The companies that build plasma mass spectrometers want a sampler to ship with their own instruments, and I'd like us to supply it. It's an enclosed benchtop autosampler: four racks of test tubes, a probe that dips into any tube, and a rinse between samples. Figure on 300 a year. The racks are the usual 60-place ones, 246 x 105 x 65 mm, for 16 x 125 mm tubes, and four full ones weigh 60 N. The probe and its tubing weigh up to 50 g. It has to get from any tube to any other in 5 seconds, and the rinse must reach at least as high up the probe as the sample did.

On the bench it gets 340 mm of width, 900 mm of depth and 750 mm of height, shut and with the duct connection counted. Keep it under 30 kg, racks included. Our customers give us 24 V and can spare 55 W, a nine-pin serial lead, 1/4-28 fluid fittings and a 4 inch extraction duct. They also want a small vacuum supply built in for their sample valve. The air inside carries nitric and hydrochloric acid fumes, and they measure traces of metal, so no bare metal above open tubes, please. Spills happen, and they mustn't get into the drives. If the arm catches on something, it should stall, not break.

Aim for a build cost of 2,800 euros without the racks. We're a small machining and sheet-metal shop. There's no money for moulds on this job, and we can't work carbon composite.

---

**What the tubes and the bench ask for**

Four racks in two pairs put 120 tubes on either side of a middle lane. With the racks centred 74 mm from the lane and cells at 18.2 mm pitch, the outermost tubes lie 74 + 2 × 18.2 = 110.4 mm away. Along the deck the cells run from y = 142 to 633 mm.

The load cases are light: 60 N of racks, 50 g at the probe, and the arm stalled on an obstacle. Acid, trace metal and spills decide more than strength does.

**Reaching 240 tubes from one lane**

1. *A post in a lane, not a bridge over the racks.* A bridge with 221 mm of cross stroke would fit the width, but its rails and drive would hang over open tubes. I put a sled under the deck. A post rises from it through a slot, turns, and carries a sliding arm.

2. *An arm of 126 mm that turns nearly all round.* It must exceed 110.4 mm, and its tip, 5 mm beyond the probe, must pass the enclosure's fixed side wall, 138.5 mm from the lane. At 126 mm the outer cells need 61° of swing and the wall keeps 7.4 mm. Near racks are served with the arm toward the rinse end, far racks with it turned away. An arm that only faced the rinse end would need the post at y = 754 mm. With the 157 mm of drive and wall behind the lane's end, the deck would grow to 911 mm, over the limit.

3. *Heights from the tube.* A tube's rim stands 285 mm above the bench. The raised probe ends at 300 mm and clears the rinse block by 6 mm. In a tube filled to the brim a dip of 134 mm would wet 119 mm of the probe, so the controller dips 125 mm, which wets 110 mm. In the rinse well a dip of 123 mm washes 111 mm.

**Three drives with their motors under the deck**

4. *Travel: 454 mm on two 12 mm stainless rails.* At 10 N per rail, mid-span sag is 10 × 540³ / (48 × 193,000 × 1,018) = 0.17 mm; 8 mm rails would sag 0.85 mm. Polymer bushes need no grease. A size 23 stepper turns a 25 mm lead screw and is rated at 54 N. I estimate 2 kg moving, so friction and acceleration ask about 10 N. A size 17 would give 19 N, but the drag of the slot's seal is unknown and a lost step goes unseen, so I take the larger motor.

5. *Swing: a belt, 15 to 60 teeth.* The size 17 gives 0.7 × 0.18 × 4 × 0.9 = 0.45 N m, rated at 0.43. Bringing 50 g at 126 mm to 180°/s in 0.1 s takes 0.025 N m. Two 6805 bearings, 40 mm apart, carry the hub. Pins stop it at 170° each way.

6. *Lift: a screw inside the post.* A motor on the carriage would put metal and a cable above the tubes. Instead a second size 17 hangs under the hub, and a key passes through a slot in the post to the nut's shuttle. The drive is rated at 20 N. Carriage, arm and probe weigh about 1.5 N, and the home spring adds up to 3.1 N. The same key turns the arm. Its play of at most 0.10 mm acts at 8.5 mm radius, so the probe moves 0.05 × 126 / 8.5 = 0.74 mm each way, which a 16 mm tube allows.

7. *A home signal without a wire in the post.* Over its last 4.5 mm the shuttle lifts a ring magnet past a Hall latch in the sled. It reads at any swing angle. Travel and swing run only while that signal stands.

**Keeping metal from the samples and liquid from the drives**

8. *Post.* Carbon composite would suit the fumes, but we can't work it. I use 316 stainless tube, 19 mm outside and 15 inside, under 35 µm of PTFE.

9. *Arm.* Carriage and tip are PPSU, and the rod is 8 mm PPS-GF40. A 29 N stall gives 63 MPa at the pin in the carriage and 29 × 45 / 20.2 = 65 MPa at the tip's shoulder. Screws in the sample space are PEEK.

10. *The slot.* Two soft lips close over it, and the post parts them for about 60 mm. A hood 80 mm long travels over that gap, and a slinger on the post sheds onto the hood. A bung closes the post's bore below the open key slot, with a drain above it.

11. *Deck and floor in polypropylene, 13 mm.* It resists the acid but moves 0.138 mm per metre and kelvin against the steel, so one or two screws locate the deck, and each steel part on the floor, and the other screws between them sit in slots. Pump heads and ports stand over a basin that drains to the front. A bracket walls off the pump motors.

**An enclosure that stays open by itself**

12. *Clear acrylic with a 5 mm door on four friction hinges.* The door weighs about 2.45 kg and asks 2.45 × 9.81 × 0.212 = 5.1 N m; the hinges hold 8. An 8 mm door would ask 8.2 and sink. Air enters through the 58 mm gap under the door. The duct's collar stands over a rack, so it is turned from polypropylene, 3 mm thick. A stock galvanised collar would be bare metal there, and the duct's screws would cut through a coat. A nylon strap, to be packed with each autosampler and not in the model yet, holds the duct without screws.

**What the cost aim decides**

13. One housing shape serves both sides, turned over; two small plates close its spare port openings. Racks, pumps, hinges and pulleys are bought. The steppers run without encoders.

**Making, at 300 a year**
- Deck, floor and hatch: routed from sheet, one set-up each.
- Housings and panels: laser cut and powder coated; housings and grille panel folded.
- Structural plate: laser cut, tapped, countersunk and coated.
- Sled, end blocks and motor mount: milled 6061, with related bores cut together where they can be.
- Hub, coupling, spacers and standoffs: turned 6061.
- Post: turned, slotted, then ground, because slotting lets the tube spring; coated last.
- Rails: turned, ground and coated.
- Motor plate, pump bracket, retainer and home vane: laser cut; then the plate's seats are bored and the bracket is bent.
- Fume-side parts: turned or milled from PPSU, PTFE, PPS-GF40 or polypropylene.
- Enclosure: laser-cut acrylic, the door bent hot along two lines.

**Cables and hoses**
- Four sled cables run through a small chain; pump, fan and travel-sensor leads are clipped along the right wall.
- The fan's plug is of another series, so a pump's plug cannot go onto its constant 24 V.
- Both rinse pumps draw from one inlet port, and each feeds one well.
- The probe's capillary is clamped in the post's cap, so no pull reaches the probe.

**Assembly and service**
1. Build the sled with bearings, hub, belt, motors, post and lift screw.
2. Slide it onto the rails and close the drive with the rear block and motor.
3. Fit feet, chain end, board, pumps and drive to the floor.
4. Add grille, housings and rear panel; lay and try hoses and cables from above.
5. Add structural plate, deck and side covers.
6. Add hood, slinger, carriage, key, cap and probe.
7. Load the racks, then build the enclosure.

Side windows reach the pumps and sled. For a new belt, the floor hatch comes off and the motor plate sinks 25 mm into its opening.

**Check against the brief**
- Four racks, 240 tubes: met; the cells need the post between y = 202 and 573 mm, and it travels from 159 to 613.
- Five seconds: to be tested. The worst pair takes 0.83 + 1.81 + 0.83 = 3.47 s before ramps.
- Rinse height: not shown, for the margin of 1 mm is less than tube, rack and block can vary. Dipping 125 mm in the well too must make it 3 mm. With the probe's end at 300 - 125 = 175 mm, even a brim-full tube wets only 285 - 175 = 110 mm, and the well washes 111. The price is 9 mm more sample out of the probe's reach than a dip of 134 mm would leave. Still to be checked on tubes with liquid standing proud of the rim.
- Size: met, about 303 x 774 x 667 mm of 340 x 900 x 750. The open door reaches about 1,020 mm above the bench.
- Mass: on estimate 25.6 kg of 30 with empty racks, but missed with full ones, at 25.6 - 0.64 + 60 / 9.81 = 31.1 kg. Unless the buyer counts them empty, the 9 mm back panel must go down to 6 mm, with M3 screws in its edges, which saves 1.2 kg.
- Payload, 50 g: met; with weight and spring the lift bears 5.1 N of its 20 N.
- Rack load, 60 N: strength met, with 60 × 552 / 8 / 213 = 19 MPa of 235; sag not shown. The steel plate alone would sag 1.5 mm, and more with the deck's weight, of the 2 mm over the hub's pin. Work it out with deck and housings, and shrink the plate's cut-outs if need be.
- 24 V, serial, 1/4-28 and duct connections: met. The roof's exhaust hole is only 68 mm, so airflow is to be tested.
- 55 W: to be tested. Pumps and fan take 22 W and the valve output 0.25 × 24 = 6 W, which leaves 27 W for motors and board. If that's short, the rinse pumps must wait while the arm moves.
- Vacuum supply: met, a 12 W pump between two ports.
- No bare metal above tubes: met; the duct collar over the rack is polypropylene too, and takes no screws from the duct.
- Acid fumes: to be tested, above all on the post's coat, where the carriage slides.
- Spills: to be tested. The basin's floor has no fall, so a film stays; it must be routed with one.
- Stall without breakage: to be tested on our rod stock, and also with the travel drive, which can push with 78 N against the lift's 29 N. The 65 MPa leaves out the notch at the rod's square shoulder, which can double it: that corner needs a radius.
- Cost: not costed; parts and hours must be summed against the 2,800 euros before release. The shared housing, bought parts, mould-free processes and open-loop motors serve it.

Weak spots still open: no brake, so holding current keeps the lift's height, and friction must be shown to hold it without, or a brake added; and a lift stop 5 mm below the tube's floor, so depth relies on homing and on a probe grip that slips, until the post's slot ends higher.

Another I count as missed: there is no door switch, only the rocker switch, so the arm can strike or pinch a hand among the racks, and the travel drive pushes with up to 78 N. Before release, opening the door must stop all three drives, yet leave the lift its holding current. Still to be worked out are the switch's place away from the fumes, its lead's way down to the board, and a circuit that stops the motors' steps but not the lift's current. The model that follows has no such switch.

design.py (build123d, millimetres) builds the pieces and their assembly, and ends with product, the parts list, where each made piece names the folder of its shop programs. Its other words: bodies: what moves as one, the first standing still; joins: how the copies of a body hold; joints: a tree, each at 0 in the pose drawn; after: joints that move first; holds_by: the pair that keeps a setting, or hand, or load; flexible: thin and springy; stops: copies that meet at the end of a range; couples: gears, screws, belts and cables; followers: pushed along until they touch; springs: their two ends; cables: drawn only; order: each copy with the way it comes from, and how far; show: about six seconds of the product at work; bends: pressed aside as the other moves; carries: the load of its use; yearly: how many are made in a year; spec: the ratings, loads, sizes and flows of such a product; drives: what moves each axis; tools: tool points with their payload; unit: two parts of one bought reducer or screw; tolerances: datums, sizes and fits that matter, by piece. Part 1 of 4:

FILE: design.py
"""Four-rack autosampler for a plasma mass spectrometer, in its fume enclosure.

A sled runs along y under the deck, a post swings on the sled, and a carriage with the probe arm slides on the post.
"""
from math import acos, asin, atan2, cos, degrees, hypot, radians, sin, sqrt, tan

from build123d import *


ALUMINIUM, STAINLESS, ACETAL = "aluminium 6061-T6", "stainless steel 304", "acetal (POM)"
COMPOSITE = "PPS-GF40"

# ---- Threads and holes
UNF, G18 = 6.35, 9.73  # 1/4-28 UNF fluid ports, G1/8 drain
PITCH = {3: 0.5, 4: 0.7, 5: 0.8, UNF: 0.907, G18: 0.907}
TAP_DRILL = {3: 2.5, 4: 3.3, 5: 4.2, UNF: 5.45, G18: 8.8}
CLEAR = {3: 3.4, 4: 4.5, 5: 5.5}
SINK = {3: 6.8, 4: 9.0, 5: 11.3}  # for ISO 10642 heads
THREAD_L = {3: 8, 4: 9, 5: 13.5}  # blind, in metal
CLINCH_HOLE, STUD_HOLE, DRILL_POINT, LEAD_IN, ROD_CHAMFER = 5.4, 3, 118, 0.4, 0.5

# ---- Base
LENGTH, WIDTH, HEIGHT = 770, 295, 462
FOOT_H, PLATE_T, BASE_H = 10, 13, 124
FLOOR = FOOT_H + PLATE_T
MID, UNDER = FLOOR + BASE_H / 2, FLOOR + BASE_H
DECK = UNDER + PLATE_T
BOTTOM_W, BOTTOM_L, BOTTOM_R = 271, 748, 20
CHANNEL_W, CHANNEL_DEPTH, SUMP_W, SUMP_Y = 61, 3.5, 140, (74, 89)
BASIN = [(47, 20), (62, 20), (62, 42), (127, 42), (127, 116), (84, 116), (84, 163), (127, 163), (127, 190), (62, 190), (62, 68), (47, 68)]  # under all that is wet
BASIN_R, FOOT_BOSS = 6.5, 10
HATCH_X, HATCH_Y, HATCH_R, HATCH_PLAY, HATCH_FLANGE = (-60, 87), (305, 395), 7, 0.3, (4, 14, 5)
HATCH_SCREWS = [(x, y) for x in (-45, 72) for y in (HATCH_Y[0] - 7, HATCH_Y[1] + 7)]
FEET = [(x, y) for x in (-112, 112) for y in (70, LENGTH - 70)]
SHEET, BEND_R, CORNER_R = 1.2, 2, 17
EDGE_BREAK = 0.3  # on both faces of the panels that come off for service
WALL_X, WALL_Y, RECESS_X, RECESS_Y = 133, 13.5, 42.5, 76
REAR_Y, REAR_LEG_X, RETURN_X = LENGTH - WALL_Y, 92, 59
FLANGE_X, FLANGE_Y = 109, (235, 655)
RELIEF = (1.5, 4.2)  # a slit in the wall at each end of a flange
FRONT_FLANGE_X, FRONT_FLANGE_Y, FRONT_SCREWS = (66, 104), 38, [(74, 31), (96, 31)]
FLANGE_SCREWS = [(116, y) for y in (245, 440, 635)]
WINDOW_Y, WINDOW_L, WINDOW_H, WINDOW_R, COVER_LAP = 144, 194, 96, 8, (14, 10)  # service window in each side wall
COVER_SCREWS = [(y, z) for y in (-WINDOW_L / 2 - 8, WINDOW_L / 2 + 8) for z in (-40, 40)]  # from the window's middle
SHELL_SCREWS, POD_SCREWS = ([(s * x, y) for s in (1, -1) for x, y in points] for points in (FLANGE_SCREWS, FRONT_SCREWS))
# Polypropylene moves 0.138 mm a metre and kelvin against steel: over 30 K, 1.6 at the furthest M4 screw and 2.3 at the rear block.
FLOAT = {4: 3, 5: 4.5}  # a screw's slot is so much longer than wide
PORT_X, PORT_Z, PORT_W, PORT_H, PORT_PROUD, PORT_PITCH = 57.5, (30.5, -30.5), 12, 28, 6, 13.6
PORT_BACK, PORT_PLAY = (28, 36, 10), 0.4  # flange behind the wall
PORT_SEAT, PORT_REAR, PORT_BORE = (5, 6.4), (7.3, 8.7), 2  # thread and floor of the 1/4-28 flat-bottom port for 1/8 inch tube, and of the one behind it
PORT_STUDS = [(13, 9), (13, -9)]
PORT_ELBOW, PORT_ELBOW_THREAD = 7.5, 3.6  # from the port's face to the barb's axis, and to the thread's end
GRILLE_SCREWS, GRILLE_FLANGE_Y = [(-44, 94.5), (44, 94.5)], 101.7
GRILLE_Z, GRILLE_RINGS, GRILLE_PITCH, GRILLE_HOLE = -15, 6, 4.5, 3
FAN, FAN_T, FAN_PITCH = 60, 15, 50
GROMMET_AT, GROMMET_HOLE = (-34, 52), 8
REAR_W, REAR_SCREWS = 224, [(x, z) for x in (103, -103) for z in (40, -40)]
SWITCH_AT, FUSE_AT, JACK_AT = (70, 38), (70, 13), (70, -10)
DSUBS = {"serial": ((25, 38), 25), "auxiliary": ((25, 13), 33.3)}  # place and screw pitch of the DE-9 and the DA-15
VENT_PITCH, VENT_SIZE = 8, (4, 80)
VENT_X = [-80 + VENT_PITCH * k for k in range(10)]

# ---- Deck
RIM, RIM_END, RIM_H, DECK_R = 12, 8, 3, 4
TRAY = DECK - RIM_H
RACK_X, RACK_Y, RACK_W, RACK_L, RACK_H = 74, (250, 525), 105, 246, 65
RACK_CELLS, RACK_PITCH, RACK_END = (5, 12), (18.2, 19.7), (68, 2, 2)  # cells for 16 mm tubes; an end plate's width, thickness and reach below the floor
RACKS = [(x, y) for y in RACK_Y for x in (-RACK_X, RACK_X)]
RACK_INSIDE = RACK_L - 2 * RACK_END[1]
LOCATOR, RACK_PLAY = (70.4, 17, 3), 0.5  # recess for a rack's end plate
RAMP, RAMP_TIP = RACK_END[2], 0.5  # 45 degrees on the recess's inner edge, as deep as the end plate reaches
LOCATOR_EDGES = [(x, y + side * (RACK_INSIDE / 2 - RACK_PLAY), side) for x, y in RACKS for side in (-1, 1)]
DECK_SCREWS = [(x, y) for x in (-RACK_X, RACK_X) for y in (145, 300, 470, 630)]  # under the racks
DECK_FIXED, SEAL_WASHER, SEAL_WELL = DECK_SCREWS[1::4], (4, 13, 2), (16.5, 5.5)  # this pair locates the deck
SLOT_W, CURB_W, PIN_WAY = 22, 42, 16  # the slot's curb is as high as the rim, and its far end leaves room for the stop pin
LIP_X, DOVETAIL, DOVETAIL_ANGLE, LIP_GRIP, LIP_T, LIP_H, LIP_TIP, LIP_SPARE = 16, 6, 76, 0.2, 1, 17, 3, 40
LIP_PARTED = (8, 60)  # lengths over which the lips lie on the post, and are apart
SLOT_END_T, SLOT_END_TAB, SLOT_END_IN = 4, (16, 6), 4
FRAME_T, FRAME_W, FRAME_Y = 4, 210, (102, 672)  # structural plate
RINSE_AT, RINSE_SIZE, RINSE_R = (11, 43), (60, 35, 134), 8
RINSE_Z, SKIRT, PLINTH_PLAY = DECK, (1.8, RIM_H - 0.2), 0.2  # the block's skirt fits over a plinth as high as the rim
WELLS, WELL_D, WELL_DEPTH, WEIR = [(-11, 6), (11, 6)], 14, 121, (17, 29.5, 6)
DRAINS, DRAIN_D, DRAIN_DEPTH, OUTLET = [(-8, -8), (8, -8)], 10, 120, (0, -6)
RINSE_SCREWS, ELBOW_DROP, ELBOW_L, ELBOW_TURNS = [(-22, 0), (22, 0)], 23, 12, (90, 180)

# ---- Travel drive
RAIL_X, RAIL_Z, RAIL_D, RAIL_SOCKET = 36, 106, 12, 5
BLOCK_T, BLOCK_X, BLOCK_Y = 12, (-104, 56), (116, 656)  # y of the inner faces
BLOCK_TOP, BLOCK_FEET, BLOCK_HEADS, LEDGE_Z = UNDER - FRAME_T, (-96, 48), (-70, -30, 42), 127.5
BLOCK_MIDS = (BLOCK_Y[0] - BLOCK_T / 2, BLOCK_Y[1] + BLOCK_T / 2)
RAIL_L = BLOCK_Y[1] - BLOCK_Y[0] + 2 * RAIL_SOCKET
SCREW_X, TRAVEL_LEAD, NUT_D, NUT_PCD, BUSH_D = -70, 25, 16, 23, 14
BUSH_BORE = 12.08  # the rail bush as sold; pressed in, it closes to 12 E10
SCREW_BEARING, HUB_BEARING = (8, 22, 7), (25, 36.99, 7)  # seats for the sliding 608 (H7) and the 6805 (M7)
REAR_LIP, REAR_BEARING = 1, 1.5  # from the rear block's inner face: the bearing floats 0.5 off the lip
FIXED_SEAT, WAVE_SPRING = 21.98, (16.5, 21.8, 1.6)  # the near 608 (N7); the spring as fitted
MOUNT_L, MOUNT_SPIGOT, SHOULDER_D = 38, BLOCK_T - REAR_BEARING - SCREW_BEARING[2] - WAVE_SPRING[2], 18  # the spigot backs the spring
BEAM_Y, BEAM_SCREWS = 4, (5, 20)  # the coupling in the mount, and its screws
NEMA23, NEMA23_HOLES, NEMA23_PILOT = 57, 47.14, 38.1
MOUNT_Y, MOUNT_SEAT, MOUNT_NOSE = BLOCK_Y[1] + BLOCK_T, NEMA23_PILOT + 0.05, SCREW_BEARING[1] - 0.04
BUFFER_Z, BUFFER_H, WASHER = 89.5, 3, (5.3, 15, 1.2)
SLED_Z, SLED_L, BARREL, TOWER, EAR = 83, 80, (24, 35), (48, 56, 49), (34, 16, 41)
POST_ENDS = (BLOCK_Y[0] + BUFFER_H + SLED_L / 2, BLOCK_Y[1] - BUFFER_H - SLED_L / 2)
LANE_Y, TRAVEL = sum(POST_ENDS) / 2, POST_ENDS[1] - POST_ENDS[0]
LIP_L = TRAVEL + 2 * LIP_SPARE

# ---- Swing drive
SLED_TOP = SLED_Z + TOWER[2]
HUB_BEARINGS = (SLED_Z + 2, SLED_TOP - 7)  # 6805, 40 apart
SPACER_L = HUB_BEARINGS[1] - HUB_BEARINGS[0] - 7
STANDOFF_L, HANGER_L, MOTOR_PLATE_T = 25, 20, 4
MOTOR_Z = SLED_Z - STANDOFF_L - MOTOR_PLATE_T
STANDOFFS = [(x, y) for x in (-RAIL_X, RAIL_X) for y in (-32, 32)]
# The standoffs are dowels too: bored seats in sled and plate, and a bored seat for its pilot, keep the lift motor within 0.12 of the hub's axis.
STANDOFF_SEAT, STANDOFF_PLAY, STANDOFF_THREAD, PILOT_PLAY = (10, 2), 0.04, 12, 0.05
NEMA17, NEMA17_HOLES, NEMA17_PILOT, NEMA17_L, NEMA17_THREAD = 42, 31, 22, 28, 4.5
ROTOR_D, ROTOR_L, ROTOR_GAP = 22, 10, 0.1  # the size 17's core, captive between its own bearings, which alone hold the lift screw endwise
SWING_MOTOR_X, TEETH, PULLEY_D, GROOVE_D, GROOVE_IN = 59.9, (60, 15), (56.54, 13.56), 1.9, 0.3  # HTD 3M, belt of 240
HUB_Z, HUB_L, HUB_FLAT, PULLEY_Z, PULLEY_W = 64, 79, 9.2, 70, 7
HUB_THREAD, HUB_FLAT_L, PULLEY_BORE, PULLEY_SCREW_Z = (20, 1, 8), 21.2, 20, 11  # M20 x 1 for a KM4 locknut
HUB_BORE, HUB_NECK = 14, (13, 4)  # 1 of room round the lift coupling; the home flag lands on the neck above it
VANE_SCREWS, VANE_T, VANE_R = [(0, 21), (0, -21)], 1, 36.5
RETAINER_T, RETAINER_SCREWS, TONGUE = 1.5, [(x, y) for x in (-18, 18) for y in (-20, 20)], 48
STOP_R, STOP_Z, STOP_D, STOP_HOLE = 23, 139, 4, 3.98
STOP_L, STOP_DEPTH = 65, 10  # the sled's pin goes on up between the lips, and carries the hood
SWING = 180 - degrees(asin(STOP_D / STOP_R))
SENSOR_PITCH, SWING_SENSOR_X = 19, -38.5
LEAD_HOLE_X, LEAD_HOLE = -44, 12  # the swing sensor's lead passes the motor plate in a grommet
CHAIN_X, CHAIN_Y, CHAIN_HOLES = (-34, -98), (12, 400), [(-14, 6), (-14, 22)]  # moving end, fixed end

# ---- Post, carriage and arm
POST_Y, POSE, REACH, STROKE, OVERRUN = 179, 7.5, 126, 145, 0.5  # the arm's tip passes the back wall with 7.4 of room
POST_D, POST_BORE, CAP_D, CAP_H = 19, 15, 25, 8
POST_Z = 100  # foot in the hub
POST_L = HEIGHT - CAP_H - POST_Z
CARRIAGE_Z, CARRIAGE_D, CARRIAGE_H, CARRIAGE_FLAT, CARRIAGE_R = 382, 34, 71, 15.5, 3
SLEEVE_D, SLEEVE_L, SLEEVE_BORE, CARRIAGE_BORE = 22, 10, 19.1, 19.6  # the sleeve closes by 0.06 when pressed
BEAD_GROOVE = (0.2, 1.5)  # depth, width: beads on the sleeves and the cap spring into it
KEY_Z, KEY_W, KEY_L, KEY_HEAD, KEY_SCREWS = CARRIAGE_Z + CARRIAGE_H / 2, 5, 16, (11, 36, 3), (-13, 13)
KEY_PLAY, KEY_Y = 0.06, (POST_D + POST_BORE) / 4  # in the post's coated slot, and where the key bears on it
LIFT_LEAD, COUPLING_Z, COUPLING_L, COUPLING_SCREWS = 12.7, 57, 35, (4, 29)
SHANK_D, SHANK_TOP, SHANK_BORE, COUPLING_D = 5, 222, 5.8, 12  # the lift screw is plain below the nut's lowest place
SHUTTLE_L, SHUTTLE_KEY, SHUTTLE_BORE, SHUTTLE_THREAD = 48, 31, 7, (10, 1, 17)  # M10 x 1 for the nut
# Lift home: over its last 4.5 mm the shuttle picks up a strip, and with it a ring magnet in the post's foot. The magnet's radial field at the
# Hall latch in the sled then turns from -3.0 to +3.6 mT, at any angle of swing; the latch switches at 1.3 mT, 1.6 mm below the top.
# A spring of 0.19 N/mm sends the flag back with 3.1 to 2.2 N. Homing and each dip must see the signal fall, or the controller stops.
FLAG_LIFT, FLAG_RING, FLAG_MAGNET, FLAG_STRIP, FLAG_Y = 4.5, (8, 14.6, 10), (8, 14, 6), (3, 0.5), -6.6
FLAG_GROOVES = {"ring": (FLAG_STRIP[0] + 0.1, FLAG_Y), "shuttle": (FLAG_STRIP[0] + 0.5, FLAG_Y + 0.2), "bung": (FLAG_STRIP[0] + 0.3, FLAG_Y + 0.1)}  # width, floor
SPOOL_D, SPOOL_FOOT, SPRING_PILOT = FLAG_RING[0] - 0.1, 2, 3
SPRING_WIRE, SPRING_D, SPRING_COILS, SPRING_FREE, SPRING_L = 0.6, 9.6, 8, 46, 30
MAGNET_Z = POST_Z + FLAG_LIFT + SPOOL_FOOT
FLAG_Z, HALL_Z = (MAGNET_Z + FLAG_MAGNET[2], KEY_Z - SHUTTLE_KEY + SHUTTLE_L), MAGNET_Z + 0.5  # the two rings, and the latch
CAP_SPIGOT_L, CAP_BUSH, SCREW_FLOAT = 8, (4.1, 5.5, 4), 2
CAP_PILOT, CAP_BEAD, CAP_PRESS = -0.03, 0.06, 0.025  # on the seat's radius: the spigot is free round the bush, and pressed only above it
JOURNAL_D, JOURNAL_L = 3.98, 7.5  # the lift screw's top, 4 f8
CAP_EYE, CAP_GLAND, GLAND_NUT_L = (1.7, CAP_H / 2, 3), (5, 6.5, 8), 12.5  # the capillary's way: bore, height, flare; M5 thread, its depth, the floor
LOOP_H, LOOP_R = 100, 45  # the capillary's service loop over the probe
HOOD, HOOD_R, HOOD_BEVEL, HOOD_COLLAR = (38, LIP_PARTED[1] + 20, 8), 8, 3, (POST_D + 0.6, 24, 4)  # 10 past the lips' gap at both ends
HOOD_Z, HOOD_SEAT, DRIP_GROOVE, HOOD_GAP = DECK + 23, STOP_D - 0.08, (2, 4, 2), 1.5  # the groove's land, width and depth; the gap to the slinger
HOOD_GRIP = SLED_TOP - STOP_DEPTH + STOP_L - HOOD_Z
SLINGER_Z, SLINGER_D, SLINGER_H = HOOD_Z + HOOD[2] + HOOD_GAP, 32, 12
WEEP_Z, WEEP_L = SLINGER_Z + SLINGER_H + 1.5, 9  # sill and length of the post's drain
BUNG_Z, BUNG_FALL, BUNG_BAND = FLAG_Z[0] + FLAG_RING[2] + SPRING_L, 8, 12  # its top falls toward the drain
BUNG_L = WEEP_Z + 1 + BUNG_FALL - BUNG_Z
BUNG_SCREW_Z, BUNG_SCREW_TIP = SLINGER_Z + 7.5, 5.2  # the slinger covers the screw
SHANK_RING, SHANK_GROOVE = (SHANK_D, 1.5), (7.6, 2, BUNG_L - 10)  # squeezed 13 %; the groove's diameter, width and place
ARM_Z, ARM_D, SOCKET_D, SOCKET_L, TIP_W, TIP_L, TIP_DROP = 441, 8, 12, 8, 10, 45, 21
TIP_BODY, TIP_EDGE, TIP_CHAMFER = 14, 1, 0.7
SPIGOT_D, SPIGOT_L, ROOT_L, BOND = 6, 20, 11, 0.05
ARM_PIN, ROOT_PIN, TIP_PIN = (2, 10), 4, 15  # the pins lie so far inside each socket's mouth
ARM_L = REACH - TIP_L - CARRIAGE_FLAT - SOCKET_L
PROBE_L, GUIDE_D, GUIDE_BORE, GUIDE_L, GUIDE_THREAD = 148, 5, 2.05, 20.9, 13.5
GLAND_D, GLAND_L, PROBE_HOLE, PROBE_RING = 4.2, 24, 2.5, (2, 1.3)  # the ring is squeezed 15 %
SAMPLE_DIP, RINSE_DIP = 125, 123  # a tube 125 long, filled to the brim, wets 110 of the probe; a well washes 111

# ---- Pumps and controller
VACUUM_AT, VACUUM_FEET, BOBBIN_H, VACUUM_PORTS = (104, 190), [(x, y) for x in (-9, 9) for y in (-35, 35)], 8, (13, 27)
BRACKET_AT, BRACKET, BRACKET_T, BRACKET_SCREWS = (105, 120), (36, 28, 117), 3, [(-9, 18), (9, 18)]
HOSE_WAY = (VACUUM_AT[0] - BRACKET_AT[0], BOBBIN_H + sum(VACUUM_PORTS) / 2, 8, 22)  # x, z, width, height
LEAD_WAY, LEAD_SLIT = (11, 43), 3  # x, z of the grommet that keeps the fan's and the travel sensor's leads off the sled; they are laid in by the slit
TWIN_PITCH, CLAMP_NUT = 8.4, 7.4
PUMP_Z, PUMP_HOLE, PUMP_SCREWS = (65, 99), 24.4, [(-12, -12), (12, 12)]
BOARD_AT, BOARD, BOARD_SPACER = (0, 712), (200, 76, 1.6), 8
BOARD_HOLES = [(x, y) for x in (-95, 0, 95) for y in (-33, 33)]
BOARD_TOP = FLOOR + BOARD_SPACER + BOARD[2]
HEADERS = {"travel motor": (4, -14, -30), "swing motor": (4, -46, -30), "lift motor": (4, -80, -30),
           "travel home": (3, 14, -30), "swing home": (3, -30, -30), "lift home": (3, -63, -30), "serial": (3, 16, 30),
           "vacuum pump": (2, 46, -30), "rinse pump 1": (2, 58, -30), "rinse pump 2": (2, 70, -30), "fan": (2, 82, -30), "auxiliary": (6, 42, 30)}  # poles, x, y
JST = {"XH": (2.5, 5.8, 10), "PH": (2, 4.5, 8)}  # pitch, depth and mated height
SERIES = dict.fromkeys(HEADERS, "XH") | {"fan": "PH", "serial": "PH"}  # plugs of one series and pole count share one pin-out
INLET_AT, INLET_PITCH = (80, 28), 3.96
CLIPS = [(96, 290), (96, 450), (96, 600), (-94, 560), (-75, 626)]  # three along the right wall, two along the left
PUMP_PLUG, CABLE_BEND = (8, 5, 6), 11  # keyed socket and plug on each pump's motor

# ---- Enclosure
END_T, BACK_T, ROOF_T, DOOR_T = 8, 9, 8, 5
PANEL_H, SLOPE, SLOPE_H, PANEL_R = 451, 47, 65, 12
ROOF = DECK + PANEL_H + ROOF_T
BACK_X = WIDTH / 2 - BACK_T
HINGE_X, HINGE_R, HINGE_LEAF, HINGE_Y, HINGE_GAP = 19, 5.5, 18.25, [65.5 + 213 * k for k in range(4)], 0.5
HINGE_L, HINGE_SCREWS = 64, (12.75, 24)  # length and holes
HINGE_BLEND, ROOF_BEVEL = 2, 2.5
DOOR_Z, DOOR_R, DOOR_CORNER, DOOR_SLOPE_H = 218, 10, 10, 66
END_Y = (END_T / 2, LENGTH - END_T / 2)
SILL_X, ROOF_X, BACK_Z, RIDGE_Y, EDGE_THREAD = (-104, 104), (35.5, 131), (89, 400), (238, LENGTH - 238), 14
COLLAR_AT, COLLAR_D, COLLAR_H, COLLAR_T = (98, 335), 99, 48, 3  # male end for 4 inch duct
COLLAR_HOLE, COLLAR_PCD = 68, 82
COLLAR_RIM = (COLLAR_AT[0] - COLLAR_D / 2 - HINGE_X, COLLAR_H - HINGE_R)  # from the hinge line
DOOR_OPEN = round(180 + degrees(asin(HINGE_R / hypot(*COLLAR_RIM)) - atan2(COLLAR_RIM[1], COLLAR_RIM[0])), 1)
CAPILLARY_AT = (LENGTH / 2, 410)

# ---- Turned sections (radius, height)
RAIL_SIZE, POST_SIZE, POST_COAT = RAIL_D - 0.06, POST_D - 0.1, 0.035  # before their coats; the rail's is 0.015
HUB_OUT = [(9.3, 0), (9.99, 0.7), (9.99, 21.5), (12, 21.5), (12.505, 22.5), (12.505, SLED_TOP - HUB_Z), (14, SLED_TOP - HUB_Z), (14, 70.5), (16.6, 70.5), (17, 70.9), (17, HUB_L - 0.4), (16.6, HUB_L)]
HUB_IN = [(10, HUB_L), (POST_D / 2, HUB_L - 0.8), (POST_D / 2, POST_Z - HUB_Z), (HUB_NECK[0] / 2, POST_Z - HUB_Z), (HUB_NECK[0] / 2, POST_Z - HUB_Z - HUB_NECK[1]),
          (HUB_BORE / 2, POST_Z - HUB_Z - HUB_NECK[1] - 0.5), (HUB_BORE / 2, LEAD_IN), (HUB_BORE / 2 + LEAD_IN, 0)]
PULLEY_L = HUB_BEARINGS[0] - PULLEY_Z
PULLEY_OUT = [(PULLEY_D[0] / 2, 0), (PULLEY_D[0] / 2, PULLEY_W), (14, PULLEY_W), (14, PULLEY_L - 0.4), (13.6, PULLEY_L)]
CARRIAGE_OUT = [(16.4, 0), (CARRIAGE_D / 2, 0.6), (CARRIAGE_D / 2, CARRIAGE_H, CARRIAGE_R)]
SLEEVE_SEAT = [(SLEEVE_D / 2 + 0.4, 0), (SLEEVE_D / 2, 0.7), (SLEEVE_D / 2, SLEEVE_L), (CARRIAGE_BORE / 2, SLEEVE_L)]
SLEEVE_OUT = [(SLEEVE_D / 2 + r, z) for r, z in ((-0.26, 0), (0.04, 0.3), (0.04, SLEEVE_L - 1.3), (0.13, SLEEVE_L - 1.2), (0.13, SLEEVE_L - 0.8), (-0.2, SLEEVE_L))]
SLEEVE_IN = [(SLEEVE_BORE / 2 + r, z) for r, z in ((0.3, 0), (0, 0.3), (0, SLEEVE_L - 0.3), (0.3, SLEEVE_L))]
CAP_SEAT, CAP_GROOVE_Z = 15.5, POST_L - 3.5
POST_SEAT = [(CAP_SEAT / 2 + 0.3, POST_L), (CAP_SEAT / 2, POST_L - 0.5), (CAP_SEAT / 2, POST_L - 9), (POST_BORE / 2, POST_L - 9.5)]
CAP_SPIGOT = [(CAP_SEAT / 2 + r, z) for r, z in ((-0.35, -CAP_SPIGOT_L), (CAP_PILOT, -7.2), (CAP_PILOT, -3.5), (CAP_BEAD, -2.9), (CAP_BEAD, -2.5), (CAP_PRESS, -2.2), (CAP_PRESS, 0))]
CAP_OUT = [(CAP_D / 2, 0), (CAP_D / 2, CAP_H - 0.6), (CAP_D / 2 - 0.6, CAP_H)]
CAP_IN = [(2.3, 0), (2.3, CAP_BUSH[2] - CAP_SPIGOT_L), (CAP_BUSH[1] / 2, CAP_BUSH[2] - CAP_SPIGOT_L), (CAP_BUSH[1] / 2, 0.2 - CAP_SPIGOT_L), (CAP_BUSH[1] / 2 + 0.2, -CAP_SPIGOT_L)]
SLINGER_BORE = POST_SIZE - 0.1
SLINGER_OUT = [(SLINGER_D / 2, 0), (SLINGER_D / 2, 6), (POST_D / 2 + 1.5, SLINGER_H)]
SLINGER_IN = [(HOOD_COLLAR[1] / 2 + HOOD_GAP, 0), (HOOD_COLLAR[1] / 2 + HOOD_GAP, HOOD_COLLAR[2]), (SLINGER_BORE / 2 + LEAD_IN, HOOD_COLLAR[2]), (SLINGER_BORE / 2, HOOD_COLLAR[2] + LEAD_IN)]
SPOOL_L = SPOOL_FOOT + FLAG_MAGNET[2] + FLAG_RING[2] + SPRING_PILOT
SPOOL_OUT = [(SPOOL_D / 2 - LEAD_IN, SPOOL_L), (SPOOL_D / 2, SPOOL_L - LEAD_IN), (SPOOL_D / 2, SPOOL_FOOT), (FLAG_RING[1] / 2, SPOOL_FOOT), (FLAG_RING[1] / 2, 0)]
BUNG_OUT = [(SPOOL_D / 2 - LEAD_IN, -SPRING_PILOT), (SPOOL_D / 2, LEAD_IN - SPRING_PILOT), (SPOOL_D / 2, 0),
            *[(POST_BORE / 2 + r, z) for r, z in ((-0.65, 0), (-0.15, 0.5), (-0.15, BUNG_L - BUNG_BAND - 0.7), (0.04, BUNG_L - BUNG_BAND), (0.04, BUNG_L))]]
ARM_ROOT = [(ARM_D / 2 - ROD_CHAMFER, -ROOT_L), (ARM_D / 2, ROD_CHAMFER - ROOT_L)]
ARM_END = [(SPIGOT_D / 2 - BOND - LEAD_IN, ARM_L + SPIGOT_L), (SPIGOT_D / 2 - BOND, ARM_L + SPIGOT_L - LEAD_IN), (SPIGOT_D / 2 - BOND, ARM_L), (ARM_D / 2, ARM_L)]
GUIDE_OUT = [(1.75, -GUIDE_L), (2.05, 0.3 - GUIDE_L), (2.05, -11), (GUIDE_D / 2, -10.5), (GUIDE_D / 2, -1.5), (1.95, -1.5), (1.95, 0), (3.5, 0), (3.5, 3.5)]
GUIDE_Z, GUIDE_SEAT = 3.5, 7.4  # spot face over the arm's axis
GUIDE_TOP = GUIDE_Z + GUIDE_OUT[-1][1]

UP, DOWN, LEFT, RIGHT, NEAR, FAR = (0, 0, 1), (0, 0, -1), (-1, 0, 0), (1, 0, 0), (0, -1, 0), (0, 1, 0)
ON_BASE = (Align.CENTER, Align.CENTER, Align.MIN)
CUT = Mode.SUBTRACT


# ======== Features that many pieces share
def facing(point, way):
    """A place whose z axis points that way."""
    return Location(Plane(point, x_dir=FAR if way in (LEFT, RIGHT) else RIGHT, z_dir=way))


def square(pitch, x=0, y=0):
    return [(x + i * pitch / 2, y + j * pitch / 2) for i in (-1, 1) for j in (-1, 1)]


def circle(d, count, start=0):
    return [(d / 2 * cos(radians(start + 360 * k / count)), d / 2 * sin(radians(start + 360 * k / count))) for k in range(count)]


def shifted(points, by):
    return [(x + by[0], y + by[1]) for x, y in points]


def outline(corners):
    """A polygon of (x, y) or (x, y, corner radius)."""
    if sum(a[0] * b[1] - b[0] * a[1] for a, b in zip(corners, [*corners[1:], corners[0]])) < 0:
        corners = corners[::-1]
    with BuildSketch() as sketch:
        Polygon(*[c[:2] for c in corners], align=None)
        for x, y, radius in (c for c in corners if len(c) == 3):
            fillet(sketch.vertices().sort_by_distance((x, y, 0))[0], radius)
    return sketch.sketch


def band(path, thickness):
    """The section of a bent sheet. The path is its right-hand face; its corners are (x, y, inside radius)."""
    ways = [(Vector(b[:2]) - Vector(a[:2])).normalized() for a, b in zip(path, path[1:])]
    right, left = [], []
    for corner, a, b in zip(path, [ways[0], *ways], [*ways, ways[-1]]):
        other = Vector(corner[:2]) + Vector(UP).cross(a + b) * (thickness / (1 + a.dot(b)))
        turns_left = a.cross(b).Z > 0
        right.append((*corner[:2], *(r + thickness * turns_left for r in corner[2:])))
        left.append((other.X, other.Y, *(r + thickness * (not turns_left) for r in corner[2:])))
    return outline(right + left[::-1])


def block(x, y, z, radius=0, along=Axis.Z, mode=Mode.ADD):
    """A box between three pairs of coordinates, its edges along one axis rounded."""
    with BuildPart() as box:
        with Locations((min(x), min(y), min(z))):
            Box(abs(x[1] - x[0]), abs(y[1] - y[0]), abs(z[1] - z[0]), align=Align.MIN)
        if radius:
            fillet(box.edges().filter_by(along), radius)
    add(box.part, mode=mode)


def span(size, middle=0):
    return middle - size / 2, middle + size / 2


def boss(points, way, d, length, mode=Mode.ADD):
    with Locations(*[facing(p, way) for p in points]):
        Cylinder(d / 2, length, align=ON_BASE, mode=mode)


def hexagon(across, z, mode=Mode.ADD):
    with BuildSketch(Plane.XY.offset(z[0])) as sketch:
        RegularPolygon(across / 2, 6, major_radius=False)
    extrude(sketch.sketch, z[1] - z[0], mode=mode)


def turned(section):
    revolve(Plane.XZ * outline(section), Axis.Z)


def holes(points, way, d, depth, mouth=0, then=None, point=False):
    """Holes going that way. mouth: diameter of a 90 degree countersink; then: (d, depth) of a deeper step; point: ends in the drill's cone."""
    section = [(0, 0), (mouth / 2, 0), (d / 2, (mouth - d) / 2), (d / 2, depth)] if mouth else [(0, 0), (d / 2, 0), (d / 2, depth)]
    if then:
        section += [(then[0] / 2, depth), (then[0] / 2, then[1])]
    radius, end = section[-1]
    with BuildPart() as cutter:
        turned(section + [(0, end + point * radius / tan(radians(DRILL_POINT / 2)))])
    with Locations(*[facing(p, way) for p in points]):
        add(cutter.part, mode=CUT)


def tapped(points, way, d, depth=None):
    """Blind threads, drilled three pitches deeper."""
    depth = depth or THREAD_L[d]
    holes(points, way, d, depth, then=(TAP_DRILL[d], depth + round(3 * PITCH[d], 1)), point=True)


def ring_section(bore, outside, length, edge=0.3):
    """A sleeve with all four edges broken: the outside from the bottom up, then the bore from the top down."""
    a, b = bore / 2, outside / 2
    return [(b - edge, 0), (b, edge), (b, length - edge), (b - edge, length), (a + edge, length), (a, length - edge), (a, edge), (a + edge, 0)]


def revolved(section):
    with BuildPart() as part:
        turned(section)
    return part.part


INNER_SPACER = ring_section(25.2, 28.6, SPACER_L)
OUTER_SPACER = ring_section(33.4, 36.8, SPACER_L)
STANDOFF = ring_section(CLEAR[4], STANDOFF_SEAT[0] - STANDOFF_PLAY, STANDOFF_L + 2 * STANDOFF_SEAT[1])
HANGER = ring_section(CLEAR[4], 10, HANGER_L)
COUPLING = ring_section(SHANK_D, COUPLING_D, COUPLING_L)
HOME_RING = ring_section(*FLAG_RING)
SHUTTLE_OUT = ring_section(SHUTTLE_BORE, POST_BORE - 0.3, SHUTTLE_L, 0.6)[:4]
HOUSING_PATH = [(RETURN_X, RECESS_Y), (RECESS_X, RECESS_Y, BEND_R), (RECESS_X, WALL_Y, BEND_R), (WALL_X, WALL_Y, CORNER_R), (WALL_X, REAR_Y, CORNER_R), (REAR_LEG_X, REAR_Y)]
GRILLE_PATH = [(GRILLE_FLANGE_Y, BASE_H / 2), (RECESS_Y, BASE_H / 2, BEND_R), (RECESS_Y, -BASE_H / 2, BEND_R), (GRILLE_FLANGE_Y, -BASE_H / 2)]
BRACKET_PATH = [(0, BRACKET[2]), (0, 0, BRACKET_T), (BRACKET[1], 0)]
DOOR_X = -WIDTH / 2 - DOOR_T - HINGE_X
DOOR_PATH = [(-HINGE_GAP, 0), (DOOR_X + DOOR_SLOPE_H / tan(radians(SLOPE)), 0, DOOR_R), (DOOR_X, -DOOR_SLOPE_H, DOOR_R), (DOOR_X, DOOR_Z - ROOF)]
FRONT_PATH = [(FRONT_FLANGE_Y, BASE_H / 2), (WALL_Y, BASE_H / 2, BEND_R), (WALL_Y, -BASE_H / 2, BEND_R), (FRONT_FLANGE_Y, -BASE_H / 2)]
GROOVE_MOUTH, LIP_KNEE = DOVETAIL - 2 * RIM_H / tan(radians(DOVETAIL_ANGLE)), LIP_H - LIP_TIP
LIP_GROOVE = [(LIP_X + x, z) for x, z in ((-GROOVE_MOUTH / 2, 0), (-DOVETAIL / 2, -RIM_H), (DOVETAIL / 2, -RIM_H), (GROOVE_MOUTH / 2, 0))]
LIP_FOOT = [(x + side * LIP_GRIP / 2, z) for (x, z), side in zip(LIP_GROOVE, (-1, -1, 1, 1))]
SLOT_ENDS = span(LIP_L - 2 * SLOT_END_IN, LANE_Y)
LEAF_HOLES = [y + s * HINGE_SCREWS[1] for y in HINGE_Y for s in (-1, 1)]
CHAIN_ANCHOR = [(CHAIN_X[1] - x, CHAIN_Y[1] + y) for x, y in CHAIN_HOLES]
CHAIN_HANGER = shifted(CHAIN_HOLES, (CHAIN_X[0], CHAIN_Y[0]))
FRAME_SCREWS = [(x, y) for y in BLOCK_MIDS for x in BLOCK_HEADS]
BLOCK_SCREWS = [(x, y) for y in BLOCK_MIDS for x in BLOCK_FEET]
DECK_SLOTS = [p for p in DECK_SCREWS + SHELL_SCREWS if p not in DECK_FIXED]
FLOOR_FIXED = {4: SHELL_SCREWS[::3] + GRILLE_SCREWS, 5: BLOCK_SCREWS[:2]}
FLOOR_SLOTS = {4: [p for p in SHELL_SCREWS + POD_SCREWS if p not in FLOOR_FIXED[4]], 5: BLOCK_SCREWS[2:]}
SILL_SCREWS = [(x, y) for y in END_Y for x in SILL_X] + [(BACK_X + BACK_T / 2, y) for y in RIDGE_Y]
ROOF_SCREWS = [(x, y) for y in END_Y for x in ROOF_X] + [(BACK_X + BACK_T / 2, y) for y in RIDGE_Y]
COLLAR_SCREWS = circle(COLLAR_PCD, 4, 45)
CLIP_SCREWS = shifted(CLIPS, (0, 9))
FLOOR_THREADS = {4: FEET + HATCH_SCREWS + CHAIN_ANCHOR + shifted(BRACKET_SCREWS, BRACKET_AT), 3: shifted(VACUUM_FEET, VACUUM_AT) + shifted(BOARD_HOLES, BOARD_AT) + CLIP_SCREWS}


def at_z(points, z):
    return [(x, y, z) for x, y in points]


def at_y(points, y, lift=0):
    return [(x, y, z + lift) for x, z in points]


def at_x(points, x, along=0):
    return [(x, y + along, z) for y, z in points]


# ======== Base
def float_slots(points, d):
    """Slots along y for screws of that size, down through a plate."""
    with BuildSketch() as sketch:
        with Locations(*points):
            SlotCenterToCenter(FLOAT[d], CLEAR[d], rotation=90)
    extrude(sketch.sketch, -PLATE_T, mode=CUT)


def make_bottom_plate():
    """Top face at z = 0. A basin under the ports and pump heads and a sump behind the grille drain by the channel at the rinse end."""
    with BuildPart() as part:
        block(span(BOTTOM_W), span(BOTTOM_L, LENGTH / 2), (-PLATE_T, 0), BOTTOM_R)
        half = [(CHANNEL_W / 2, 0), (CHANNEL_W / 2, SUMP_Y[0], 12), (SUMP_W / 2, SUMP_Y[0], 7), (SUMP_W / 2, SUMP_Y[1], 7)]
        extrude(outline(half + [(-x, *rest) for x, *rest in half[::-1]]), -CHANNEL_DEPTH, mode=CUT)
        extrude(outline([(*corner, BASIN_R) for corner in BASIN]), -CHANNEL_DEPTH, mode=CUT)
        boss(at_z(FEET, 0), DOWN, FOOT_BOSS, CHANNEL_DEPTH)
        block(HATCH_X, HATCH_Y, (-PLATE_T, 0), HATCH_R, mode=CUT)
        for d in FLOAT:
            holes(at_z(FLOOR_FIXED[d], 0), DOWN, CLEAR[d], PLATE_T)
            float_slots(FLOOR_SLOTS[d], d)
        for d, points in FLOOR_THREADS.items():
            holes(at_z(points, 0), DOWN, d, PLATE_T)
    return part.part


def make_hatch():
    """Flush with the floor, for the chain slides over it. With the lift coupling's lower screw slack, the motor plate sinks 25 into its opening, and the belt comes off."""
    wider = lambda ends, by: (ends[0] - by, ends[1] + by)
    with BuildPart() as part:
        block(wider(HATCH_X, -HATCH_PLAY), wider(HATCH_Y, -HATCH_PLAY), (-PLATE_T, 0), HATCH_R)
        block(wider(HATCH_X, HATCH_FLANGE[0]), wider(HATCH_Y, HATCH_FLANGE[1]), (-PLATE_T - HATCH_FLANGE[2], -PLATE_T), HATCH_R)
        holes(at_z(HATCH_SCREWS, -PLATE_T), DOWN, CLEAR[4], HATCH_FLANGE[2])
    return part.part


def lane(width):
    """The track of the post and of the stop pin behind it."""
    with BuildSketch() as sketch, Locations((0, LANE_Y + PIN_WAY / 2)):
        SlotCenterToCenter(TRAVEL + PIN_WAY, width, rotation=90)
    return sketch.sketch


def plinth(z, play=0, mode=Mode.ADD, at=(0, 0)):
    inset = SKIRT[0] + PLINTH_PLAY - play
    block(span(RINSE_SIZE[0] - 2 * inset, at[0]), span(RINSE_SIZE[1] - 2 * inset, at[1]), z, RINSE_R - inset, mode=mode)


def make_deck():
    """Top of the rim at z = 0. The slot and the rinse block's holes lie in islands as high as the rim, and each screw in the tray has a sealing washer."""
    with BuildPart() as part:
        block(span(WIDTH), (0, LENGTH), (-PLATE_T, 0), DECK_R)
        block(span(WIDTH - 2 * RIM), (RIM_END, LENGTH - RIM_END), (-RIM_H, 0), 2.5, mode=CUT)
        block(span(CURB_W), span(LIP_L, LANE_Y), (-RIM_H, 0))
        plinth((-RIM_H, 0), at=RINSE_AT)
        extrude(lane(SLOT_W), -PLATE_T, mode=CUT)
        for side in (-1, 1):
            extrude(Plane.XZ.offset(-LANE_Y) * outline([(side * x, z) for x, z in LIP_GROOVE]), LIP_L / 2, both=True, mode=CUT)
        for y in SLOT_ENDS:
            block(span(SLOT_END_TAB[0] - 2 * LIP_GRIP), span(SLOT_END_T - 2 * LIP_GRIP, y), (-SLOT_END_TAB[1], 0), 1.6, mode=CUT)
        floor = (-RIM_H - LOCATOR[2], 0)
        for x in (-RACK_X, RACK_X):
            block(span(LOCATOR[0], x), span(LOCATOR[1], sum(RACK_Y) / 2), floor, mode=CUT)
        for x, y, side in LOCATOR_EDGES:
            block(span(LOCATOR[0], x), (y, y + side * LOCATOR[1]), floor, 2.2, mode=CUT)
            with BuildSketch(Plane.XY.offset(-RIM_H)), Locations((x, y + side * RAMP_TIP)):
                SlotCenterToCenter(RACK_END[0], 2 * (RAMP + RAMP_TIP))
            extrude(amount=-RAMP - RAMP_TIP / 2, taper=45, mode=CUT)
        holes(at_z(shifted(WELLS, RINSE_AT), 0), DOWN, 9, PLATE_T)
        holes(at_z(shifted([OUTLET], RINSE_AT), 0), DOWN, 16, PLATE_T)
        holes(at_z(shifted(RINSE_SCREWS, RINSE_AT) + SILL_SCREWS + DECK_FIXED, 0), DOWN, CLEAR[4], PLATE_T)
        holes(at_z(DECK_SCREWS + SHELL_SCREWS, -RIM_H), DOWN, *SEAL_WELL)
        float_slots(DECK_SLOTS, 4)
    return part.part


def lip_section(gap):
    """A lip whose crest is bent so far from the middle of the slot."""
    root = LIP_FOOT[0][0]
    knee = sqrt(root ** 2 + LIP_KNEE ** 2 - (root - gap) ** 2)
    return [(gap, knee + LIP_TIP), (gap, knee), *LIP_FOOT, (root + LIP_T, 0.4), (gap + LIP_T, knee + 0.4), (gap + LIP_T, knee + LIP_TIP)]


def make_slot_ribbon(side):
    """Two soft lips snap into the curb's dovetails and lean together as a roof over the whole slot. The post parts them as it passes, and they shut behind it."""
    shut = [(y, 0) for y in (*span(LIP_L, LANE_Y), *span(LIP_PARTED[1], POST_Y))]
    parted = [(y, POST_D / 2 - LIP_GRIP) for y in span(LIP_PARTED[0], POST_Y)]
    with BuildPart() as part:
        loft([Plane.XZ.offset(-y) * outline([(side * x, z) for x, z in lip_section(gap)]) for y, gap in sorted(shut + parted)], ruled=True)
    return part.part


def make_slot_end():
    """Stands under the lips, and shuts their gable at one end."""
    half = [(SLOT_END_TAB[0] / 2, -SLOT_END_TAB[1], 1), (SLOT_END_TAB[0] / 2, 0), (LIP_FOOT[0][0], 0, 0.5)]
    with BuildPart() as part:
        extrude(outline([*half, (0, LIP_KNEE, 0.5), *[(-x, *rest) for x, *rest in half[::-1]]]), SLOT_END_T)
    return part.part

def make_slot_hood():
    """Rides on the sled's stop pin, clear of the post, and roofs the whole gap in the lips. A groove under its rim makes it drip where they are shut, or on their outer slopes."""
    (width, length, height), (land, groove, depth) = HOOD, DRIP_GROOVE
    with BuildPart() as part:
        block(span(width), span(length), (0, height), HOOD_R)
        chamfer(part.faces().sort_by(Axis.Z)[-1].edges(), HOOD_BEVEL)
        boss([(0, 0, height)], UP, *HOOD_COLLAR[1:])
        with BuildSketch():
            for inset, mode in ((land, Mode.ADD), (land + groove, CUT)):
                RectangleRounded(width - 2 * inset, length - 2 * inset, HOOD_R - inset, mode=mode)
        extrude(amount=depth, mode=CUT)
        holes([(0, 0, 0)], UP, HOOD_COLLAR[0], height + HOOD_COLLAR[2], HOOD_COLLAR[0] + 2 * LEAD_IN)
        holes([(0, STOP_R, 0)], UP, HOOD_SEAT, HOOD_GRIP, HOOD_SEAT + 0.6, then=(round(HOOD_SEAT - 0.2, 1), HOOD_GRIP + 0.7), point=True)
    return part.part


def make_slinger():
    """Its skirt hangs over the hood's collar, and leads what runs down the post or out of its drain onto the hood."""
    return revolved([*SLINGER_OUT, (SLINGER_BORE / 2, SLINGER_H), *SLINGER_IN[::-1]])


def make_housing():
    """The right housing about its middle height; turned over, it is the left one. Flanges hold its side wall and its front wall.
    With the deck on, the side window reaches the pumps and all their hose nuts on the right, and the sled and its chain on the left."""
    top = BASE_H / 2
    with BuildPart() as part:
        extrude(band(HOUSING_PATH, SHEET), top, both=True)
        for side in (-1, 1):
            relief = (side * (top - RELIEF[1]), side * top)
            block((FLANGE_X, WALL_X), (FLANGE_Y[0] - RELIEF[0], FLANGE_Y[1] + RELIEF[0]), relief, mode=CUT)
            block((FRONT_FLANGE_X[0] - RELIEF[0], FRONT_FLANGE_X[1] + RELIEF[0]), (WALL_Y, FRONT_FLANGE_Y), relief, mode=CUT)
        channel = band([(FLANGE_X, -top), (WALL_X, -top, BEND_R), (WALL_X, top, BEND_R), (FLANGE_X, top)], SHEET)
        extrude(Plane.XZ.offset(-FLANGE_Y[1]) * channel, FLANGE_Y[1] - FLANGE_Y[0])
        extrude(Plane.YZ.offset(FRONT_FLANGE_X[0]) * band(FRONT_PATH, SHEET), FRONT_FLANGE_X[1] - FRONT_FLANGE_X[0])
        holes(at_z(FLANGE_SCREWS + FRONT_SCREWS, top), DOWN, CLINCH_HOLE, BASE_H)
        for z in PORT_Z:
            block(span(PORT_W + PORT_PLAY, PORT_X), (WALL_Y, WALL_Y + SHEET), span(PORT_H + PORT_PLAY, z), 1, Axis.Y, CUT)
            holes(at_y(shifted(PORT_STUDS, (PORT_X, z)), WALL_Y), FAR, STUD_HOLE, SHEET)
        holes(at_y(REAR_SCREWS[:2], REAR_Y), NEAR, CLINCH_HOLE, SHEET)
        block((WALL_X - SHEET, WALL_X), span(WINDOW_L, WINDOW_Y), span(WINDOW_H), WINDOW_R, Axis.X, CUT)
        holes(at_x(COVER_SCREWS, WALL_X, WINDOW_Y), LEFT, CLINCH_HOLE, SHEET)
    return part.part


def make_side_cover():
    """Lies on the outside of a housing, over its service window."""
    with BuildPart() as part:
        with BuildSketch():
            RectangleRounded(WINDOW_L + 2 * COVER_LAP[0], WINDOW_H + 2 * COVER_LAP[1], 4)
        extrude(amount=SHEET)
        chamfer(part.faces().filter_by(Axis.Z).edges(), EDGE_BREAK)
        holes(at_z(COVER_SCREWS, 0), UP, CLEAR[4], SHEET)
    return part.part


def grille_holes():
    with BuildSketch() as sketch:
        with Locations((0, GRILLE_Z)):
            Circle(GRILLE_HOLE / 2)
            for ring in range(1, GRILLE_RINGS + 1):
                with PolarLocations(ring * GRILLE_PITCH, 6 * ring, 90):
                    Circle(GRILLE_HOLE / 2)
            with Locations(*square(FAN_PITCH)):
                Circle(STUD_HOLE / 2)
        with Locations(GROMMET_AT):
            Circle(GROMMET_HOLE / 2)
    return sketch.sketch


def make_grille_panel():
    """A channel about its middle height: the lower flange is screwed down, the upper one props it against the structural plate."""
    openings = grille_holes()
    with BuildPart() as part:
        extrude(Plane.YZ * band(GRILLE_PATH, SHEET), RETURN_X, both=True)
        extrude(Plane.XZ.offset(-RECESS_Y) * openings, -SHEET, mode=CUT)
        holes(at_z(GRILLE_SCREWS, -BASE_H / 2), UP, CLINCH_HOLE, SHEET)
    return part.part


def d_shell(pitch, play=0):
    """Shell of the D-sub connector whose screws are so far apart."""
    wide, narrow, high = pitch / 2 - 2.9 + play, pitch / 2 - 4.4 + play, 4.3 + play
    return outline([(-wide, high, 2.4), (-narrow, -high, 2.4), (narrow, -high, 2.4), (wide, high, 2.4)])


def make_rear_panel():
    """Lies on the outside of both housings, and comes off rearward on its leads."""
    cutouts = [d_shell(pitch, 0.8) for _, pitch in DSUBS.values()]
    with BuildPart() as part:
        with BuildSketch():
            RectangleRounded(REAR_W, BASE_H, 1)
            with Locations(*[(x, 0) for x in VENT_X]):
                SlotOverall(VENT_SIZE[1], VENT_SIZE[0], rotation=90, mode=CUT)
        extrude(amount=SHEET)
        chamfer(part.faces().filter_by(Axis.Z).edges(), EDGE_BREAK)
        with BuildSketch():
            with Locations(*REAR_SCREWS):
                Circle(CLEAR[4] / 2)
            with Locations(SWITCH_AT):
                Rectangle(19.2, 12.9)
            with Locations(FUSE_AT):
                Circle(6.15)
            with Locations(JACK_AT):
                Circle(4.15)
            for (at, pitch), cutout in zip(DSUBS.values(), cutouts):
                with Locations(at):
                    add(cutout)
                    with GridLocations(pitch, 0, 2, 1):
                        Circle(1.6)
        extrude(amount=SHEET, dir=UP, mode=CUT)
    return part.part


def port_flange(thickness):
    block(span(PORT_BACK[0], 5), span(PORT_BACK[1]), (-thickness, 0), 3)
    holes(at_z(PORT_STUDS, 0), DOWN, CLEAR[3], thickness)


def make_port_block():
    """Two 1/4-28 unions, each with a web on which the outside fitting's ferrule seals; z = 0 bears on the inside of the housing."""
    face, ports = SHEET + PORT_PROUD, [(0, y) for y in span(PORT_PITCH)]
    with BuildPart() as part:
        port_flange(PORT_BACK[2])
        block(span(PORT_W), span(PORT_H), (0, face), 1.5)
        holes(at_z(ports, face), DOWN, UNF, PORT_SEAT[0], 7.2, then=(TAP_DRILL[UNF], PORT_SEAT[1]))
        holes(at_z(ports, -PORT_BACK[2]), UP, UNF, PORT_REAR[0], then=(TAP_DRILL[UNF], PORT_REAR[1]))
        holes(at_z(ports, face), DOWN, PORT_BORE, face + PORT_BACK[2])
    return part.part


def make_blanking_plate():
    with BuildPart() as part:
        port_flange(SHEET)
    return part.part


def make_structural_plate():
    with BuildPart() as part:
        with BuildSketch():
            with Locations((0, sum(FRAME_Y) / 2)):
                RectangleRounded(FRAME_W, FRAME_Y[1] - FRAME_Y[0], 6)
            for (x, near), (other, far) in zip(DECK_SCREWS, DECK_SCREWS[1:]):
                if x == other:
                    with Locations((0.8 * x, (near + far) / 2)):
                        RectangleRounded(46, far - near - 36, 8, mode=CUT)
        extrude(amount=FRAME_T)
        extrude(lane(SLOT_W + 16), FRAME_T, mode=CUT)
        holes(at_z(DECK_SCREWS, FRAME_T), DOWN, 4, FRAME_T)
        holes(at_z(FRAME_SCREWS, FRAME_T), DOWN, CLEAR[3], FRAME_T, SINK[3])
    return part.part


def make_pump_bracket():
    """A wall between the rinse pumps' wet heads and all three pump motors."""
    with BuildPart() as part:
        extrude(Plane.YZ * band(BRACKET_PATH, BRACKET_T), BRACKET[0] / 2, both=True)
        holes(at_z(BRACKET_SCREWS, 0), UP, CLEAR[4], BRACKET_T)
        for z in PUMP_Z:
            holes([(0, 0, z)], FAR, PUMP_HOLE, BRACKET_T)
            holes(at_y(PUMP_SCREWS, 0, z), FAR, CLEAR[3], BRACKET_T)
        with BuildSketch(Plane.XZ):
            with Locations(HOSE_WAY[:2]):
                SlotOverall(HOSE_WAY[3], HOSE_WAY[2], rotation=90)
            with Locations(LEAD_WAY):
                Circle(GROMMET_HOLE / 2)
                Rectangle(BRACKET[0] / 2, LEAD_SLIT, align=(Align.MIN, Align.CENTER))
        extrude(amount=-BRACKET_T, mode=CUT)
    return part.part


def make_rinse_block():
    """Each well fills from below and spills over its weir into the drain in front of it; both drains open into the one outlet."""
    top = RINSE_SIZE[2]
    with BuildPart() as part:
        block(span(RINSE_SIZE[0]), span(RINSE_SIZE[1]), (-SKIRT[1], top), RINSE_R)
        plinth((-SKIRT[1], 0), PLINTH_PLAY, CUT)
        for x, _ in WELLS:
            block(span(WEIR[0], x), span(WEIR[1]), (top - WEIR[2], top), 4.5, mode=CUT)
        holes(at_z(WELLS, top), DOWN, WELL_D, WELL_DEPTH, point=True)
        holes(at_z(DRAINS, top), DOWN, DRAIN_D, DRAIN_DEPTH, point=True)
        holes(at_z(WELLS, 0), UP, UNF, 8.5, then=(TAP_DRILL[UNF], 14), point=True)
        holes(at_z([OUTLET], 0), UP, G18, 10, then=(TAP_DRILL[G18], 32), point=True)
        tapped(at_z(RINSE_SCREWS, 0), UP, 4, 14)
    return part.part


# ======== Travel drive
def end_block(inward):
    """Origin between the rails, on the inner face; inward is +1 or -1 along y."""
    out, back = (0, -inward, 0), -inward * BLOCK_T
    block(BLOCK_X, (0, back), (FLOOR - RAIL_Z, BLOCK_TOP - RAIL_Z), 1, Axis.Y)
    block((BLOCK_X[0] + 16, BLOCK_X[1] - 16), (0, back), (FLOOR + 12 - RAIL_Z, -34), 10, Axis.Y, CUT)  # way for air and cables
    holes([(x, 0, 0) for x in (-RAIL_X, RAIL_X)], out, RAIL_D, RAIL_SOCKET, RAIL_D + 2 * LEAD_IN)
    holes([(x, back, 0) for x in (-RAIL_X, RAIL_X)], (0, inward, 0), CLEAR[5], BLOCK_T, SINK[5])
    tapped([(x, back / 2, FLOOR - RAIL_Z) for x in BLOCK_FEET], UP, 5)
    tapped([(x, back / 2, BLOCK_TOP - RAIL_Z) for x in BLOCK_HEADS], DOWN, 3)


def make_front_block():
    with BuildPart() as part:
        end_block(1)
        holes([(SCREW_X, 0, 0)], NEAR, FIXED_SEAT, SCREW_BEARING[2], FIXED_SEAT + 2 * LEAD_IN, then=(SHOULDER_D, BLOCK_T))
        block(span(42), span(3 * BLOCK_T), (LEDGE_Z - RAIL_Z, BASE_H), 6.5, Axis.Y, CUT)  # ledge for the home sensor
        tapped([(x, -BLOCK_T / 2, LEDGE_Z - RAIL_Z) for x in span(SENSOR_PITCH)], DOWN, 3)
    return part.part


def make_rear_block():
    with BuildPart() as part:
        end_block(-1)
        holes([(SCREW_X, BLOCK_T, 0)], NEAR, SCREW_BEARING[1], BLOCK_T - REAR_LIP, SCREW_BEARING[1] + 2 * LEAD_IN, then=(SHOULDER_D, BLOCK_T))
        holes(at_y(square(NEMA23_HOLES, SCREW_X), 0), FAR, 4, BLOCK_T)
    return part.part


def make_rail():
    radius = RAIL_SIZE / 2
    with BuildPart() as part:
        turned([(0, 0), (radius - ROD_CHAMFER, 0), (radius, ROD_CHAMFER), (radius, RAIL_L - ROD_CHAMFER), (radius - ROD_CHAMFER, RAIL_L), (0, RAIL_L)])
        tapped([(0, 0, 0)], UP, 5)
        tapped([(0, 0, RAIL_L)], DOWN, 5)
    return part.part


def make_motor_mount():
    """From the rear block (z = 0) to a NEMA 23 face; two side holes reach the coupling's screws."""
    with BuildPart() as part:
        block(span(NEMA23), span(NEMA23), (0, MOUNT_L), 5)
        turned([(0, -MOUNT_SPIGOT), (MOUNT_NOSE / 2 - LEAD_IN, -MOUNT_SPIGOT), (MOUNT_NOSE / 2, LEAD_IN - MOUNT_SPIGOT), (MOUNT_NOSE / 2, 0), (0, 0)])
        holes([(0, 0, MOUNT_L)], DOWN, MOUNT_SEAT, 2, MOUNT_SEAT + 2 * LEAD_IN, then=(24, MOUNT_L - BEAM_Y + 1))
        Hole(SHOULDER_D / 2)
        holes(at_z(square(NEMA23_HOLES), 0), UP, CLEAR[4], MOUNT_L)
        holes([(0, -NEMA23 / 2, BEAM_Y + z) for z in BEAM_SCREWS], FAR, 8, NEMA23 / 2)
    return part.part


def standoff_seats(z, way):
    holes(at_z(STANDOFFS, z), way, *STANDOFF_SEAT, STANDOFF_SEAT[0] + 0.6)


def make_sled():
    """Underside at z = 0, about the swing axis: two bush barrels, the bearing tower and an ear for the nut."""
    axis, outer, inner, end = RAIL_Z - SLED_Z, RAIL_X + BARREL[0] / 2, TOWER[0] / 2, SLED_L / 2
    half = [(outer, end, 1), (inner, end, 1), (inner, TOWER[1] / 2, 6.5), (-inner, TOWER[1] / 2, 6.5), (-inner, end, 1), (-outer, end, 1),
            (-outer, EAR[1] / 2, 6.5), (SCREW_X - EAR[0] / 2, EAR[1] / 2, 1)]
    with BuildPart() as part:
        extrude(outline(half + [(x, -y, r) for x, y, r in half[::-1]]), BARREL[1])
        block(span(TOWER[0]), span(TOWER[1]), (0, TOWER[2]), 4)
        block(span(EAR[0], SCREW_X), span(EAR[1]), (0, EAR[2]), 1)
        holes([(0, 0, TOWER[2])], DOWN, HUB_BEARING[1], SLED_TOP - HUB_BEARINGS[0], HUB_BEARING[1] + 2 * LEAD_IN, then=(34, TOWER[2]))
        for side in (-1, 1):
            holes([(x, side * end, axis) for x in (-RAIL_X, RAIL_X)], (0, -side, 0), BUSH_D, end, BUSH_D + 2 * LEAD_IN)
        holes([(SCREW_X, EAR[1] / 2, axis)], NEAR, NUT_D, EAR[1], NUT_D + 2 * LEAD_IN)
        holes(at_y(shifted(circle(NUT_PCD, 4, 45), (SCREW_X, axis)), EAR[1] / 2), NEAR, 3, EAR[1])
        tapped(at_z(RETAINER_SCREWS, TOWER[2]), DOWN, 3)
        holes([(0, STOP_R, TOWER[2])], DOWN, STOP_HOLE, STOP_DEPTH, STOP_HOLE + 0.6, then=(STOP_D - 0.2, STOP_DEPTH + 1), point=True)
        standoff_seats(0, UP)
        tapped(at_z(STANDOFFS, 0), UP, 4, STANDOFF_THREAD)
        tapped([(SWING_SENSOR_X, y, 0) for y in span(SENSOR_PITCH)], UP, 3)
        holes([(0, TOWER[1] / 2, HALL_Z - SLED_Z)], NEAR, 5, TOWER[1] / 2)
    return part.part
